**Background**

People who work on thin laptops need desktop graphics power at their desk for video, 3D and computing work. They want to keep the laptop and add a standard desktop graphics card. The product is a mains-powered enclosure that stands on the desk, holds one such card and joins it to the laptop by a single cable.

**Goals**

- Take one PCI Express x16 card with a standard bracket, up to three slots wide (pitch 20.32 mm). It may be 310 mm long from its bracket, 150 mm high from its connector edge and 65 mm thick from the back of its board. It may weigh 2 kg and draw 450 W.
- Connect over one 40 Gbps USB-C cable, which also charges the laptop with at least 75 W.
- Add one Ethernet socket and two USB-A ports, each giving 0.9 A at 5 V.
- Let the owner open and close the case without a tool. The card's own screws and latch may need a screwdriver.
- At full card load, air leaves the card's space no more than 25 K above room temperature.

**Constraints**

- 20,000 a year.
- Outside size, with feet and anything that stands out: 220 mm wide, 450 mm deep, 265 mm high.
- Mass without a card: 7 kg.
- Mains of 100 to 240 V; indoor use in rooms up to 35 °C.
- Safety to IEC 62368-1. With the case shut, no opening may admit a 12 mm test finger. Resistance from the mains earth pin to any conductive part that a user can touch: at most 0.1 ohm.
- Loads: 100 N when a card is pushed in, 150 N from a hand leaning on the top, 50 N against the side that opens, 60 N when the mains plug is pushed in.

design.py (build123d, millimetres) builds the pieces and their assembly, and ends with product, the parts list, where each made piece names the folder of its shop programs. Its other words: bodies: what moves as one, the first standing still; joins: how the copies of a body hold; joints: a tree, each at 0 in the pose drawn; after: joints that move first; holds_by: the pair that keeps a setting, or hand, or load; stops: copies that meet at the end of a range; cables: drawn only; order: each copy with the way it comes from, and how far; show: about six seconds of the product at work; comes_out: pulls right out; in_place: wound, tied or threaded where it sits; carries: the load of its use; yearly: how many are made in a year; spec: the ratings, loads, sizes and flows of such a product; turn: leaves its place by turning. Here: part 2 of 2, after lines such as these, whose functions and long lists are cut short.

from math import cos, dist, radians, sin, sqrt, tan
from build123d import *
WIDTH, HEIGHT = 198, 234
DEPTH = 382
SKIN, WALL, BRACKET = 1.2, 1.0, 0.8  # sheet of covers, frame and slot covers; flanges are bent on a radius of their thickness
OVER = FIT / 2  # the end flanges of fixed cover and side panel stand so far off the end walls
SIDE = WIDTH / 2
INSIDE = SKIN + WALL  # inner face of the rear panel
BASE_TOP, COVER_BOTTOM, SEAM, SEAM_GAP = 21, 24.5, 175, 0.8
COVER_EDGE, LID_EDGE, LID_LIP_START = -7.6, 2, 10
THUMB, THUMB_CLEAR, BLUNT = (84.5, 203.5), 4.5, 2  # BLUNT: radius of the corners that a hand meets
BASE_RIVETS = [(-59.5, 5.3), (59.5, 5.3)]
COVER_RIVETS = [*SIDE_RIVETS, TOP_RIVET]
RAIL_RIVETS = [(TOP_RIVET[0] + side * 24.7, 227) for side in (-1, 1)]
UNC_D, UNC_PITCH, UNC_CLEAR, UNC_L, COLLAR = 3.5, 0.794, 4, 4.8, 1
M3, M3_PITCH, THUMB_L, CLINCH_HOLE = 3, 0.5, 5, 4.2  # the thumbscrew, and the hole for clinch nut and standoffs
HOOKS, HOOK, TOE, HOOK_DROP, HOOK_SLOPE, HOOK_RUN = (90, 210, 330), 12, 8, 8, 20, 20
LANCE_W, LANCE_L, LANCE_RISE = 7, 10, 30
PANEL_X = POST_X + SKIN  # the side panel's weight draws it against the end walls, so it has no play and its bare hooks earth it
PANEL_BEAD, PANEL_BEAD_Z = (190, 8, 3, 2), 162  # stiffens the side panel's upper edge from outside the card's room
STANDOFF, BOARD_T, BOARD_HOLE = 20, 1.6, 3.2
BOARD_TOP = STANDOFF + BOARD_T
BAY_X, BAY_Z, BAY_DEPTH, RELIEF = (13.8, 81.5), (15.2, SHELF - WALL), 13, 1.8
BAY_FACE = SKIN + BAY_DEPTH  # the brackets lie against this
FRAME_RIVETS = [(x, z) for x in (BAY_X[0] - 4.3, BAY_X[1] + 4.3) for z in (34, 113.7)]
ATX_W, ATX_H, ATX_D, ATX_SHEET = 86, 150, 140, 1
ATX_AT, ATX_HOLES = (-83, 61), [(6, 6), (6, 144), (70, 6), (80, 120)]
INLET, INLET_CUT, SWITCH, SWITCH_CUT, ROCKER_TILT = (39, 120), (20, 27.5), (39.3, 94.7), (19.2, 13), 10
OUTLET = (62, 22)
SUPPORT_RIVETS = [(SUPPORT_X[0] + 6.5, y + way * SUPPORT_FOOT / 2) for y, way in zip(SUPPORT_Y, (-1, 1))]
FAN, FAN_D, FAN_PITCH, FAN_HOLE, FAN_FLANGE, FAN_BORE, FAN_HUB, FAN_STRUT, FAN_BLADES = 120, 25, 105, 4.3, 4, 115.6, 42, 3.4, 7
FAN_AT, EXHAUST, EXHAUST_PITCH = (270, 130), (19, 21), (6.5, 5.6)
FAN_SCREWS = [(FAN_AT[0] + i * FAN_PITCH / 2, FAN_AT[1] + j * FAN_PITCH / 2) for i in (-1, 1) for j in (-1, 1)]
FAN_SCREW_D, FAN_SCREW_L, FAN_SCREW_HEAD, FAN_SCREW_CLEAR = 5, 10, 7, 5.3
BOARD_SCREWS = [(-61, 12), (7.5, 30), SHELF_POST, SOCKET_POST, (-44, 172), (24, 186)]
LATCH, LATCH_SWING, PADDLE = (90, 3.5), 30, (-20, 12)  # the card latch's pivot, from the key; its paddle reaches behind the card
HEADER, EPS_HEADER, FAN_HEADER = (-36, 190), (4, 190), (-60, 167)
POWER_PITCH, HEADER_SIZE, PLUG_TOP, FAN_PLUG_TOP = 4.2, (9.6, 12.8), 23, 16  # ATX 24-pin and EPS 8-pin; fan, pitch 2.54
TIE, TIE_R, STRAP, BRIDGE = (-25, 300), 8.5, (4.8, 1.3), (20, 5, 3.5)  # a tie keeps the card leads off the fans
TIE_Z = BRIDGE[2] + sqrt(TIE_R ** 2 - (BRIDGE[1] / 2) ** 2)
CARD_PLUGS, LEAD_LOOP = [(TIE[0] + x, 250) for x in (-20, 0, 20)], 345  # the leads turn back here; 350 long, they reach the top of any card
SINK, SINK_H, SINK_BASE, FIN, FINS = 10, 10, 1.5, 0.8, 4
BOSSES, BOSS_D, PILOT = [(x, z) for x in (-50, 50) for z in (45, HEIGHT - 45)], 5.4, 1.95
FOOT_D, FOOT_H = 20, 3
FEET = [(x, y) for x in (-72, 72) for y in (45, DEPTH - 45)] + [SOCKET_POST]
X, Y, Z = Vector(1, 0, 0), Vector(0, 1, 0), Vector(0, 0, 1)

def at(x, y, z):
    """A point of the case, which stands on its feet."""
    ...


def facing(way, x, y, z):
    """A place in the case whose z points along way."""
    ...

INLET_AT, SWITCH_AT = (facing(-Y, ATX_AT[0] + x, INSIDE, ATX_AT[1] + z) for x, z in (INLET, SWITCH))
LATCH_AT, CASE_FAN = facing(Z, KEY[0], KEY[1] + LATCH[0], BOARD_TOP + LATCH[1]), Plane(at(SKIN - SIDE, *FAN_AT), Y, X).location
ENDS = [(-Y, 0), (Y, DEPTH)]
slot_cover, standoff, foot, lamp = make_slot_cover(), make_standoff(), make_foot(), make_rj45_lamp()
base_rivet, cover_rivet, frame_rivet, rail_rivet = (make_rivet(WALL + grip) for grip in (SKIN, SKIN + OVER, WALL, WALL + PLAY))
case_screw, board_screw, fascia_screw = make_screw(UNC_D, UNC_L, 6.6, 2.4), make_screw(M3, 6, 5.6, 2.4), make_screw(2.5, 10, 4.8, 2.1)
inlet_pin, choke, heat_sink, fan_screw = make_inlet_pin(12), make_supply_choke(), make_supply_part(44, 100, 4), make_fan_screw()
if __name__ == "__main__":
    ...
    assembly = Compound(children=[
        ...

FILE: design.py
        *[facing(-Y, x, DEPTH - INSIDE, z) * fascia_screw for x, z in BOSSES],  # Fascia screw
        *[Plane(at(-SIDE, y, z), Y, -X).location * fan_screw for y, z in FAN_SCREWS],  # Fan screw
        *[facing(way, x, y, z) * base_rivet for way, y in ENDS for x, z in BASE_RIVETS],  # Base rivet
        *[facing(way, x, y + way.Y * OVER, z) * cover_rivet for way, y in ENDS for x, z in COVER_RIVETS],  # Cover rivet

        *[facing(way, x, y - way.Y * SKIN, z) * rail_rivet for way, y in ENDS for x, z in RAIL_RIVETS],  # Rail rivet
        *[facing(-Y, x, SKIN, z) * frame_rivet for x, z in FRAME_RIVETS],  # Frame rivet
        *[facing(-Z, x, y, 0) * base_rivet for x, y in SUPPORT_RIVETS],  # Support rivet
        *[facing(Z, x, y, 0) * standoff for x, y in BOARD_SCREWS],  # Standoff
        *[facing(Z, x, y, 0) * foot for x, y in FEET],  # Foot
    ])


def copies(name, *numbers):
    """Names of copies: all up to one number, or from the first number to the second."""
    return [f"{name}-{n}" for n in range(numbers[0] if len(numbers) > 1 else 1, numbers[-1] + 1)]


def thread(diameter, pitch, length):
    return [{"male": True, "d": diameter, "pitch": pitch, "from": [0, 0, 0], "to": [0, 0, -length]}]


COATED = {"material": "steel DC01", "finish": "#3a3a3d paint"}
GALVANISED = {"material": "galvanised steel DX51D", "finish": "zinc steel"}
RIVET = {"bought": "blind rivet 2.4 x 6, dome, aluminium, grip 2 to 4", "material": "aluminium", "finish": "#3a3a3d paint", "grams": 0.18,
         "set": True}  # one piece with its steel mandrel
CASE_SCREW = {"bought": "pan head screw 6-32 x 3/16, cross recess", "material": "mild steel", "finish": "blackened steel", "threads": thread(UNC_D, UNC_PITCH, UNC_L)}
ATX = "ATX power supply 100-240 V 750 W, one 12 V rail, 3 A standby, with fuse, fan, inlet, switch and leads"
FAN_UNIT, SOCKET_UNIT = "axial fan 120 x 120 x 25, 12 V, 135 m3/h", "PCI Express x16 socket, 164 contacts, with latch"
USB_C_UNIT, USB_A_UNIT, RJ45_UNIT = "USB-C socket, 24 pins, 5 A", "USB 3 A socket, upright", "RJ45 jack, shielded, with magnetics and two LEDs"
SUPPLY_PARTS = ["Supply-1", "Supply fan-1", "Supply board-1", "Supply capacitor-1", "Supply transformer-1", *copies("Supply heat sink", 2),
                *copies("Supply choke", 3), "Inlet-1", *copies("Inlet pin", 2), "Earth pin-1", "Switch housing-1", "Switch rocker-1"]
CHIPS, HEADERS = ["Link controller-1", "Charging converter-1"], ["Power header-1", "EPS header-1", "Fan header-1"]
LID_WAY = [0, -cos(radians(HOOK_SLOPE)), sin(radians(HOOK_SLOPE))]
PANEL_WAY = [sin(radians(LANCE_RISE)), 0, cos(radians(LANCE_RISE))]
LID_OFF, PANEL_OFF, UNSCREWED = 410, 190, 10 * 360  # the thumbscrew is off its thread after 7.4 turns
OUTLET_X, OUTLET_Y, OUTLET_Z = ATX_AT[0] + OUTLET[0], INSIDE + ATX_D + 2, ATX_AT[1] + OUTLET[1]

product = {
    "name": "External graphics card enclosure",
    "yearly": 20000,
    "pieces": {
        "Base": {"folder": "base", **COATED},
        "Rear panel": {"folder": "rear_panel", **COATED},
        "Front wall": {"folder": "front_wall", **COATED},
        "Fixed cover": {"folder": "fixed_cover", **COATED},
        "Lid": {"folder": "lid", **COATED},
        "Side panel": {"folder": "side_panel", **COATED},
        "Slot frame": {"folder": "slot_frame", **COATED},
        "Slot cover": {"folder": "slot_cover", **COATED},
        "Top rail": {"folder": "top_rail", **COATED},
        "Supply support": {"folder": "supply_support", **GALVANISED},
        "Fascia": {"folder": "fascia", "material": "ABS V0", "finish": "#2c2c2e plastic"},
        "Main board": {"folder": "main_board", "material": "FR4", "finish": "green plastic"},
        "USB-C socket": {"bought": USB_C_UNIT, "material": "brass", "finish": "nickel", "grams": 0.7},
        "USB-C tongue": {"bought": USB_C_UNIT, "material": "PA6", "finish": "black plastic", "grams": 0.3},
        "USB-A socket": {"bought": USB_A_UNIT, "material": "brass", "finish": "nickel", "grams": 2},
        "USB-A tongue": {"bought": USB_A_UNIT, "material": "PA6", "finish": "#2a6be0 plastic", "grams": 1},
        "Ethernet jack": {"bought": RJ45_UNIT, "material": "brass", "finish": "nickel", "grams": 2},
        "Ethernet insert": {"bought": RJ45_UNIT, "material": "PA6", "finish": "black plastic", "grams": 4},
        "Ethernet lamp": {"bought": RJ45_UNIT, "material": "PC", "finish": "#c8c890 plastic", "grams": 0.1},
        "Card socket": {"bought": SOCKET_UNIT, "material": "PA6-GF30", "finish": "black plastic", "grams": 8},
        "Card latch": {"bought": SOCKET_UNIT, "material": "PA6-GF30", "finish": "white plastic", "grams": 1},
        "Power header": {"bought": "ATX 24-pin header, pitch 4.2, contacts for 9 A", "material": "PA6", "finish": "white plastic", "grams": 8},
        "EPS header": {"bought": "EPS 8-pin header, pitch 4.2, contacts for 9 A", "material": "PA6", "finish": "white plastic", "grams": 3},
        "Fan header": {"bought": "2-pin header, pitch 2.54, with friction lock", "material": "PA6", "finish": "white plastic", "grams": 0.3},
        "Link controller": {"bought": "40 Gbps link controller chip, BGA 169, 1.7 W", "material": "FR4", "finish": "black plastic", "grams": 0.4},
        "Charging converter": {"bought": "buck-boost converter chip 20 V 5 A, QFN 28, 2.7 W", "material": "FR4", "finish": "black plastic", "grams": 0.1},
        "Chip heat sink": {"bought": f"finned heat sink {SINK} x {SINK} x {SINK_H}, with thermal tape", "material": "aluminium", "finish": "aluminium", "grams": 1.2},
        "Power plug": {"bought": "ATX 24-pin plug on the supply's lead", "material": "PA6", "finish": "black plastic", "grams": 10},
        "EPS plug": {"bought": "EPS 8-pin plug on the supply's lead", "material": "PA6", "finish": "black plastic", "grams": 4},
        "Fan plug": {"bought": "2-pin plug on the fan's lead", "material": "PA6", "finish": "white plastic", "grams": 0.4},
        "Case fan": {"bought": FAN_UNIT, "material": "PBT-GF30", "finish": "black plastic", "grams": 102},
        "Fan rotor": {"bought": FAN_UNIT, "material": "PBT-GF30", "finish": "dark grey plastic", "grams": 70},
        "Cable tie": {"bought": "nylon cable tie, 4.8 wide", "material": "PA6", "finish": "black plastic", "grams": 1},
        "Card plug": {"bought": "PCI Express 6+2-pin plug on the supply's lead", "material": "PA6", "finish": "black plastic", "grams": 4},
        # Of the supply's inside, only the fan and what shows through its grille are drawn
        "Supply": {"bought": ATX, "material": "mild steel", "finish": "#55555a paint", "grams": 750,
                   "threads": [{"male": False, "d": UNC_D, "pitch": UNC_PITCH, "from": [x, 0, z], "to": [x, 3, z]} for x, z in ATX_HOLES]},
        "Supply fan": {"bought": ATX, "material": "PBT-GF30", "finish": "black plastic", "grams": 130},
        "Supply board": {"bought": ATX, "material": "FR4", "finish": "#c9c08e plastic", "grams": 250},
        "Supply capacitor": {"bought": ATX, "material": "PP", "finish": "#e0a820 plastic", "grams": 8},
        "Supply transformer": {"bought": ATX, "material": "ferrite", "finish": "#6b6b35 plastic", "grams": 160},
        "Supply heat sink": {"bought": ATX, "material": "aluminium", "finish": "aluminium", "grams": 60},
        "Supply choke": {"bought": ATX, "material": "copper", "finish": "copper", "grams": 15},
        "Inlet": {"bought": ATX, "material": "PA6", "finish": "#38383b plastic", "grams": 8},
        "Inlet pin": {"bought": ATX, "material": "brass", "finish": "nickel", "grams": 1},
        "Earth pin": {"bought": ATX, "material": "brass", "finish": "nickel", "grams": 1},
        "Switch housing": {"bought": ATX, "material": "PA6", "finish": "#38383b plastic", "grams": 3},
        "Switch rocker": {"bought": ATX, "material": "PA6", "finish": "#38383b plastic", "grams": 1},
        "Thumbscrew": {"bought": "knurled thumb screw M3 x 5, cross recess", "material": "mild steel", "finish": "blackened steel",
                       "threads": thread(M3, M3_PITCH, THUMB_L)},
        "Clinch nut": {"bought": "CLINCH M3"},
        "Supply screw": CASE_SCREW,
        "Bracket screw": CASE_SCREW,

        "Board screw": {"bought": "ISO7045 M3x6"},
        "Fascia screw": {"bought": "TAPPING 2.5x10"},
        "Fan screw": {"bought": "self-tapping fan screw 5 x 10, countersunk, cross recess", "material": "mild steel", "finish": "blackened steel",
                      "threads": thread(FAN_SCREW_D, -1.6, FAN_SCREW_L)},
        **{f"{place} rivet": RIVET for place in ("Base", "Cover", "Rail", "Frame", "Support")},
        "Standoff": {"bought": f"STANDOFF M3x{STANDOFF}"},
        "Foot": {"bought": f"FOOT {FOOT_D}x{FOOT_H}"},
    },
    "bodies": {"case": ["Base-1"], "lid": ["Lid-1"], "thumbscrew": ["Thumbscrew-1"], "side panel": ["Side panel-1"], "rocker": ["Switch rocker-1"],
               "card latch": ["Card latch-1"], "fan": ["Fan rotor-1"]},
    "joins": [
        *[[name, "Base-1", "press"] for name in copies("Standoff", 6)],
        ["Clinch nut-1", "Rear panel-1", "press"],  # nut and standoffs are self-clinching: the sheet flows into a groove in their shanks
        *[[name, "Base-1", "glue"] for name in copies("Foot", 5)],
        *[[name, "Main board-1", "solder"] for name in ("USB-C socket-1", "Ethernet jack-1", *copies("USB-A socket", 2), "Card socket-1", *CHIPS, *HEADERS)],
        ["Chip heat sink-1", "Link controller-1", "glue"],  # the sinks hold by thermal tape, the feet by their own adhesive
        ["Chip heat sink-2", "Charging converter-1", "glue"],
        *[[f"{lead} plug-1", f"{lead} header-1", "snap"] for lead in ("Power", "EPS", "Fan")],
        ["Cable tie-1", "Base-1", "tie"],
    ],
    "joints": [
        {"name": "lid", "type": "slide", "on": "case", "moves": "lid", "at": at(LID_EDGE, HOOKS[1], HEIGHT), "axis": LID_WAY,
         "range": [0, LID_OFF], "comes_out": True, "holds_by": "hand", "after": {"thumbscrew": UNSCREWED}},
        {"name": "thumbscrew", "type": "screw", "on": "case", "moves": "thumbscrew", "at": at(THUMB[0], 0, THUMB[1]), "axis": [0, -1, 0],
         "pitch": M3_PITCH, "range": [0, UNSCREWED], "comes_out": True},
        {"name": "side panel", "type": "slide", "on": "case", "moves": "side panel", "at": at(PANEL_X, DEPTH / 2, SEAM), "axis": PANEL_WAY,
         "range": [0, PANEL_OFF], "comes_out": True, "holds_by": "hand", "after": {"thumbscrew": UNSCREWED, "lid": LID_OFF}},
        {"name": "rocker", "type": "hinge", "on": "case", "moves": "rocker", "at": list((SWITCH_AT * Pos(0, 0, 1)).position), "axis": [0, 0, 1],
         "range": [0, 2 * ROCKER_TILT]},
        {"name": "card latch", "type": "hinge", "on": "case", "moves": "card latch", "at": list(LATCH_AT.position), "axis": [-1, 0, 0],
         "range": [0, LATCH_SWING]},
        {"name": "fan", "type": "hinge", "on": "case", "moves": "fan", "at": list(CASE_FAN.position), "axis": [1, 0, 0]},
    ],
    "stops": [{"joint": "lid", "at": 0, "between": ["Lid-1", "Rear panel-1"]},
              {"joint": "side panel", "at": 0, "between": ["Side panel-1", "Rear panel-1"]}],
    "cables": [  # the supply's are sleeved bundles of wires; the tie is cut for the card leads that a card needs
        *[{"d": d, "finish": "black rubber", "through": [["case", at(OUTLET_X + x, OUTLET_Y, OUTLET_Z - 6), [0, 1, 0]],
                                                         ["case", at(*header, BOARD_TOP + PLUG_TOP), [0, 0, -1]]]}
          for d, x, header in ((12, -4, HEADER), (7, 7, EPS_HEADER))],
        *[{"d": 7, "finish": "black rubber", "through": [["case", at(OUTLET_X + 8 * i, OUTLET_Y, OUTLET_Z + 6), [0, 1, 0]],
                                                         ["case", at(OUTLET_X + 8 * i, TIE[1], OUTLET_Z), [0, 1, 0]],
                                                         ["case", at(TIE[0] + 8 * i, LEAD_LOOP, OUTLET_Z / 2), [0, 0, -1]],
                                                         ["case", at(TIE[0] + 3.6 * i, TIE[1], TIE_Z + (-2 if i else 4.2)), [0, -1, 0]],
                                                         ["case", at(*plug, SKIN + 4.8), [0, -1, 0]]]}
          for i, plug in enumerate(CARD_PLUGS, -1)],
        *[{"d": 1.5, "finish": f"{colour} rubber", "through": [["case", at(SKIN - SIDE + 2, FAN_AT[0] - FAN / 2, FAN_AT[1] - side), [0, -1, 0]],
                                                               ["case", at(FAN_HEADER[0] + side * 1.27, FAN_HEADER[1], BOARD_TOP + FAN_PLUG_TOP), [0, 0, -1]]]}
          for side, colour in ((-1, "black"), (1, "red"))],
    ],
    "order": [
        {"put": ["Base-1"]},
        {"put": copies("Standoff", 6), "from": [0, 0, -1], "travel": 25},  # clinched before coating
        {"put": ["Supply support-1"], "from": [0, 0, 1], "travel": 30},
        {"put": copies("Support rivet", 2), "from": [0, 0, -1], "travel": 10},
        {"group": "rear", "steps": [
            {"put": ["Rear panel-1"]},
            {"put": ["Clinch nut-1"], "from": [0, 1, 0], "travel": 5},  # clinched before coating
            {"put": ["Slot frame-1"], "from": [0, 1, 0], "travel": 30},
            {"put": copies("Frame rivet", 4), "from": [0, -1, 0], "travel": 10}]},
        {"put": ["@rear"], "from": [0, 0, 1], "travel": 30},
        {"put": copies("Base rivet", 2), "from": [0, -1, 0], "travel": 10},
        {"put": ["Front wall-1"], "from": [0, 0, 1], "travel": 30},
        {"put": copies("Base rivet", 3, 4), "from": [0, 1, 0], "travel": 10},
        {"put": copies("Foot", 5), "from": [0, 0, -1], "travel": 10},
        {"group": "board", "steps": [
            {"put": ["Main board-1"]},
            {"put": CHIPS, "from": [0, 0, 1], "travel": 10},
            {"put": ["USB-C socket-1", "USB-C tongue-1"], "from": [0, 0, 1], "travel": 10},
            {"put": ["Ethernet jack-1", "Ethernet insert-1", *copies("Ethernet lamp", 2)], "from": [0, 0, 1], "travel": 10},
            {"put": [*copies("USB-A socket", 2), *copies("USB-A tongue", 2)], "from": [0, 0, 1], "travel": 10},
            {"put": ["Card socket-1", "Card latch-1"], "from": [0, 0, 1], "travel": 10},
            {"put": HEADERS, "from": [0, 0, 1], "travel": 10},
            {"put": copies("Chip heat sink", 2), "from": [0, 0, 1], "travel": 10}]},
        {"put": ["@board"], "path": [[0, 2, 0], [0, 2, 6], [0, 20, 6], [180, 20, 6]]},
        {"put": copies("Board screw", 6), "from": [0, 0, 1], "travel": 220},  # board and supply go in while the top is open
        {"put": SUPPLY_PARTS, "path": [[0, 10, 0], [0, 10, 180]]},
        {"put": copies("Supply screw", 4), "from": [0, -1, 0], "travel": 10},
        {"put": ["Power plug-1", "EPS plug-1"], "from": [0, 0, 1], "travel": 15},
        {"put": copies("Card plug", 3), "from": [0, 0, 1], "travel": 40},
        {"put": ["Cable tie-1"], "in_place": "tied"},
        {"put": ["Top rail-1"], "from": [0, 0, 1], "travel": 20},
        {"put": copies("Rail rivet", 2), "from": [0, -1, 0], "travel": 10},
        {"put": copies("Rail rivet", 3, 4), "from": [0, 1, 0], "travel": 10},
        {"group": "cover", "steps": [
            {"put": ["Fixed cover-1"]},
            {"put": ["Case fan-1", "Fan rotor-1"], "from": [1, 0, 0], "travel": 100},
            {"put": copies("Fan screw", 4), "from": [-1, 0, 0], "travel": 15}]},
        {"put": ["@cover"], "path": [[0, 0, 12], [-110, 0, 12]]},
        {"put": copies("Cover rivet", 3), "from": [0, -1, 0], "travel": 10},
        {"put": copies("Cover rivet", 4, 6), "from": [0, 1, 0], "travel": 10},
        {"put": ["Fan plug-1"], "from": [0, 0, 1], "travel": 15},
        {"put": ["Fascia-1"], "from": [0, 1, 0], "travel": 20},
        {"put": copies("Fascia screw", 4), "path": [[0, -30, 0], [190, -30, 0]]},
        {"put": copies("Slot cover", 3), "turn": {"at": at(0, BAY_FACE, BAY_Z[0]), "axis": [1, 0, 0], "angle": -1.5},
         "path": [[0, 0, 7], [0, 3, 7], [0, 3, 230]]},
        {"put": copies("Bracket screw", 3), "from": [0, 0, 1], "travel": 115},
        {"put": ["Side panel-1"], "from": PANEL_WAY, "travel": 30},
        {"put": ["Lid-1"], "from": LID_WAY, "travel": 220},
        {"put": ["Thumbscrew-1"], "from": [0, -1, 0], "travel": 10},
    ],
    "show": [
        {"move": {"thumbscrew": UNSCREWED}, "seconds": 0.7},
        {"move": {"lid": LID_OFF}, "seconds": 1},
        {"move": {"side panel": PANEL_OFF}, "seconds": 0.7},
        {"move": {"card latch": LATCH_SWING}, "seconds": 0.3},
        {"move": {"card latch": 0}, "seconds": 0.3},
        {"move": {"side panel": 0}, "seconds": 0.6},
        {"move": {"lid": 0}, "seconds": 0.8},
        {"move": {"thumbscrew": 0}, "seconds": 0.5},
        {"move": {"rocker": 2 * ROCKER_TILT}, "seconds": 0.3},
        {"light": True, "seconds": 0.3},  # the supply starts only once a host is plugged in
        {"move": {"fan": 1440}, "seconds": 1, "steady": True},
    ],
    "carries": [{"on": ["Card socket-1"], "newtons": 20}],  # a card of 2 kg
    "spec": {"size": [SIDE + PANEL_X + PANEL_BEAD[3], 403, HEIGHT + FOOT_H], "grams": 6200, "volts": 230, "watts": 750, "loads": [
        {"on": "Card socket-1", "newtons": 100, "way": [0, 0, -1]},  # a card is pushed in
        {"on": "Lid-1", "newtons": 150, "way": [0, 0, -1], "at": at(SIDE / 4, DEPTH / 2, HEIGHT)},  # a hand leans on it
        {"on": "Side panel-1", "newtons": 50, "way": [-1, 0, 0]},
        {"on": "Inlet-1", "newtons": 60, "way": [0, 1, 0]}]},
}
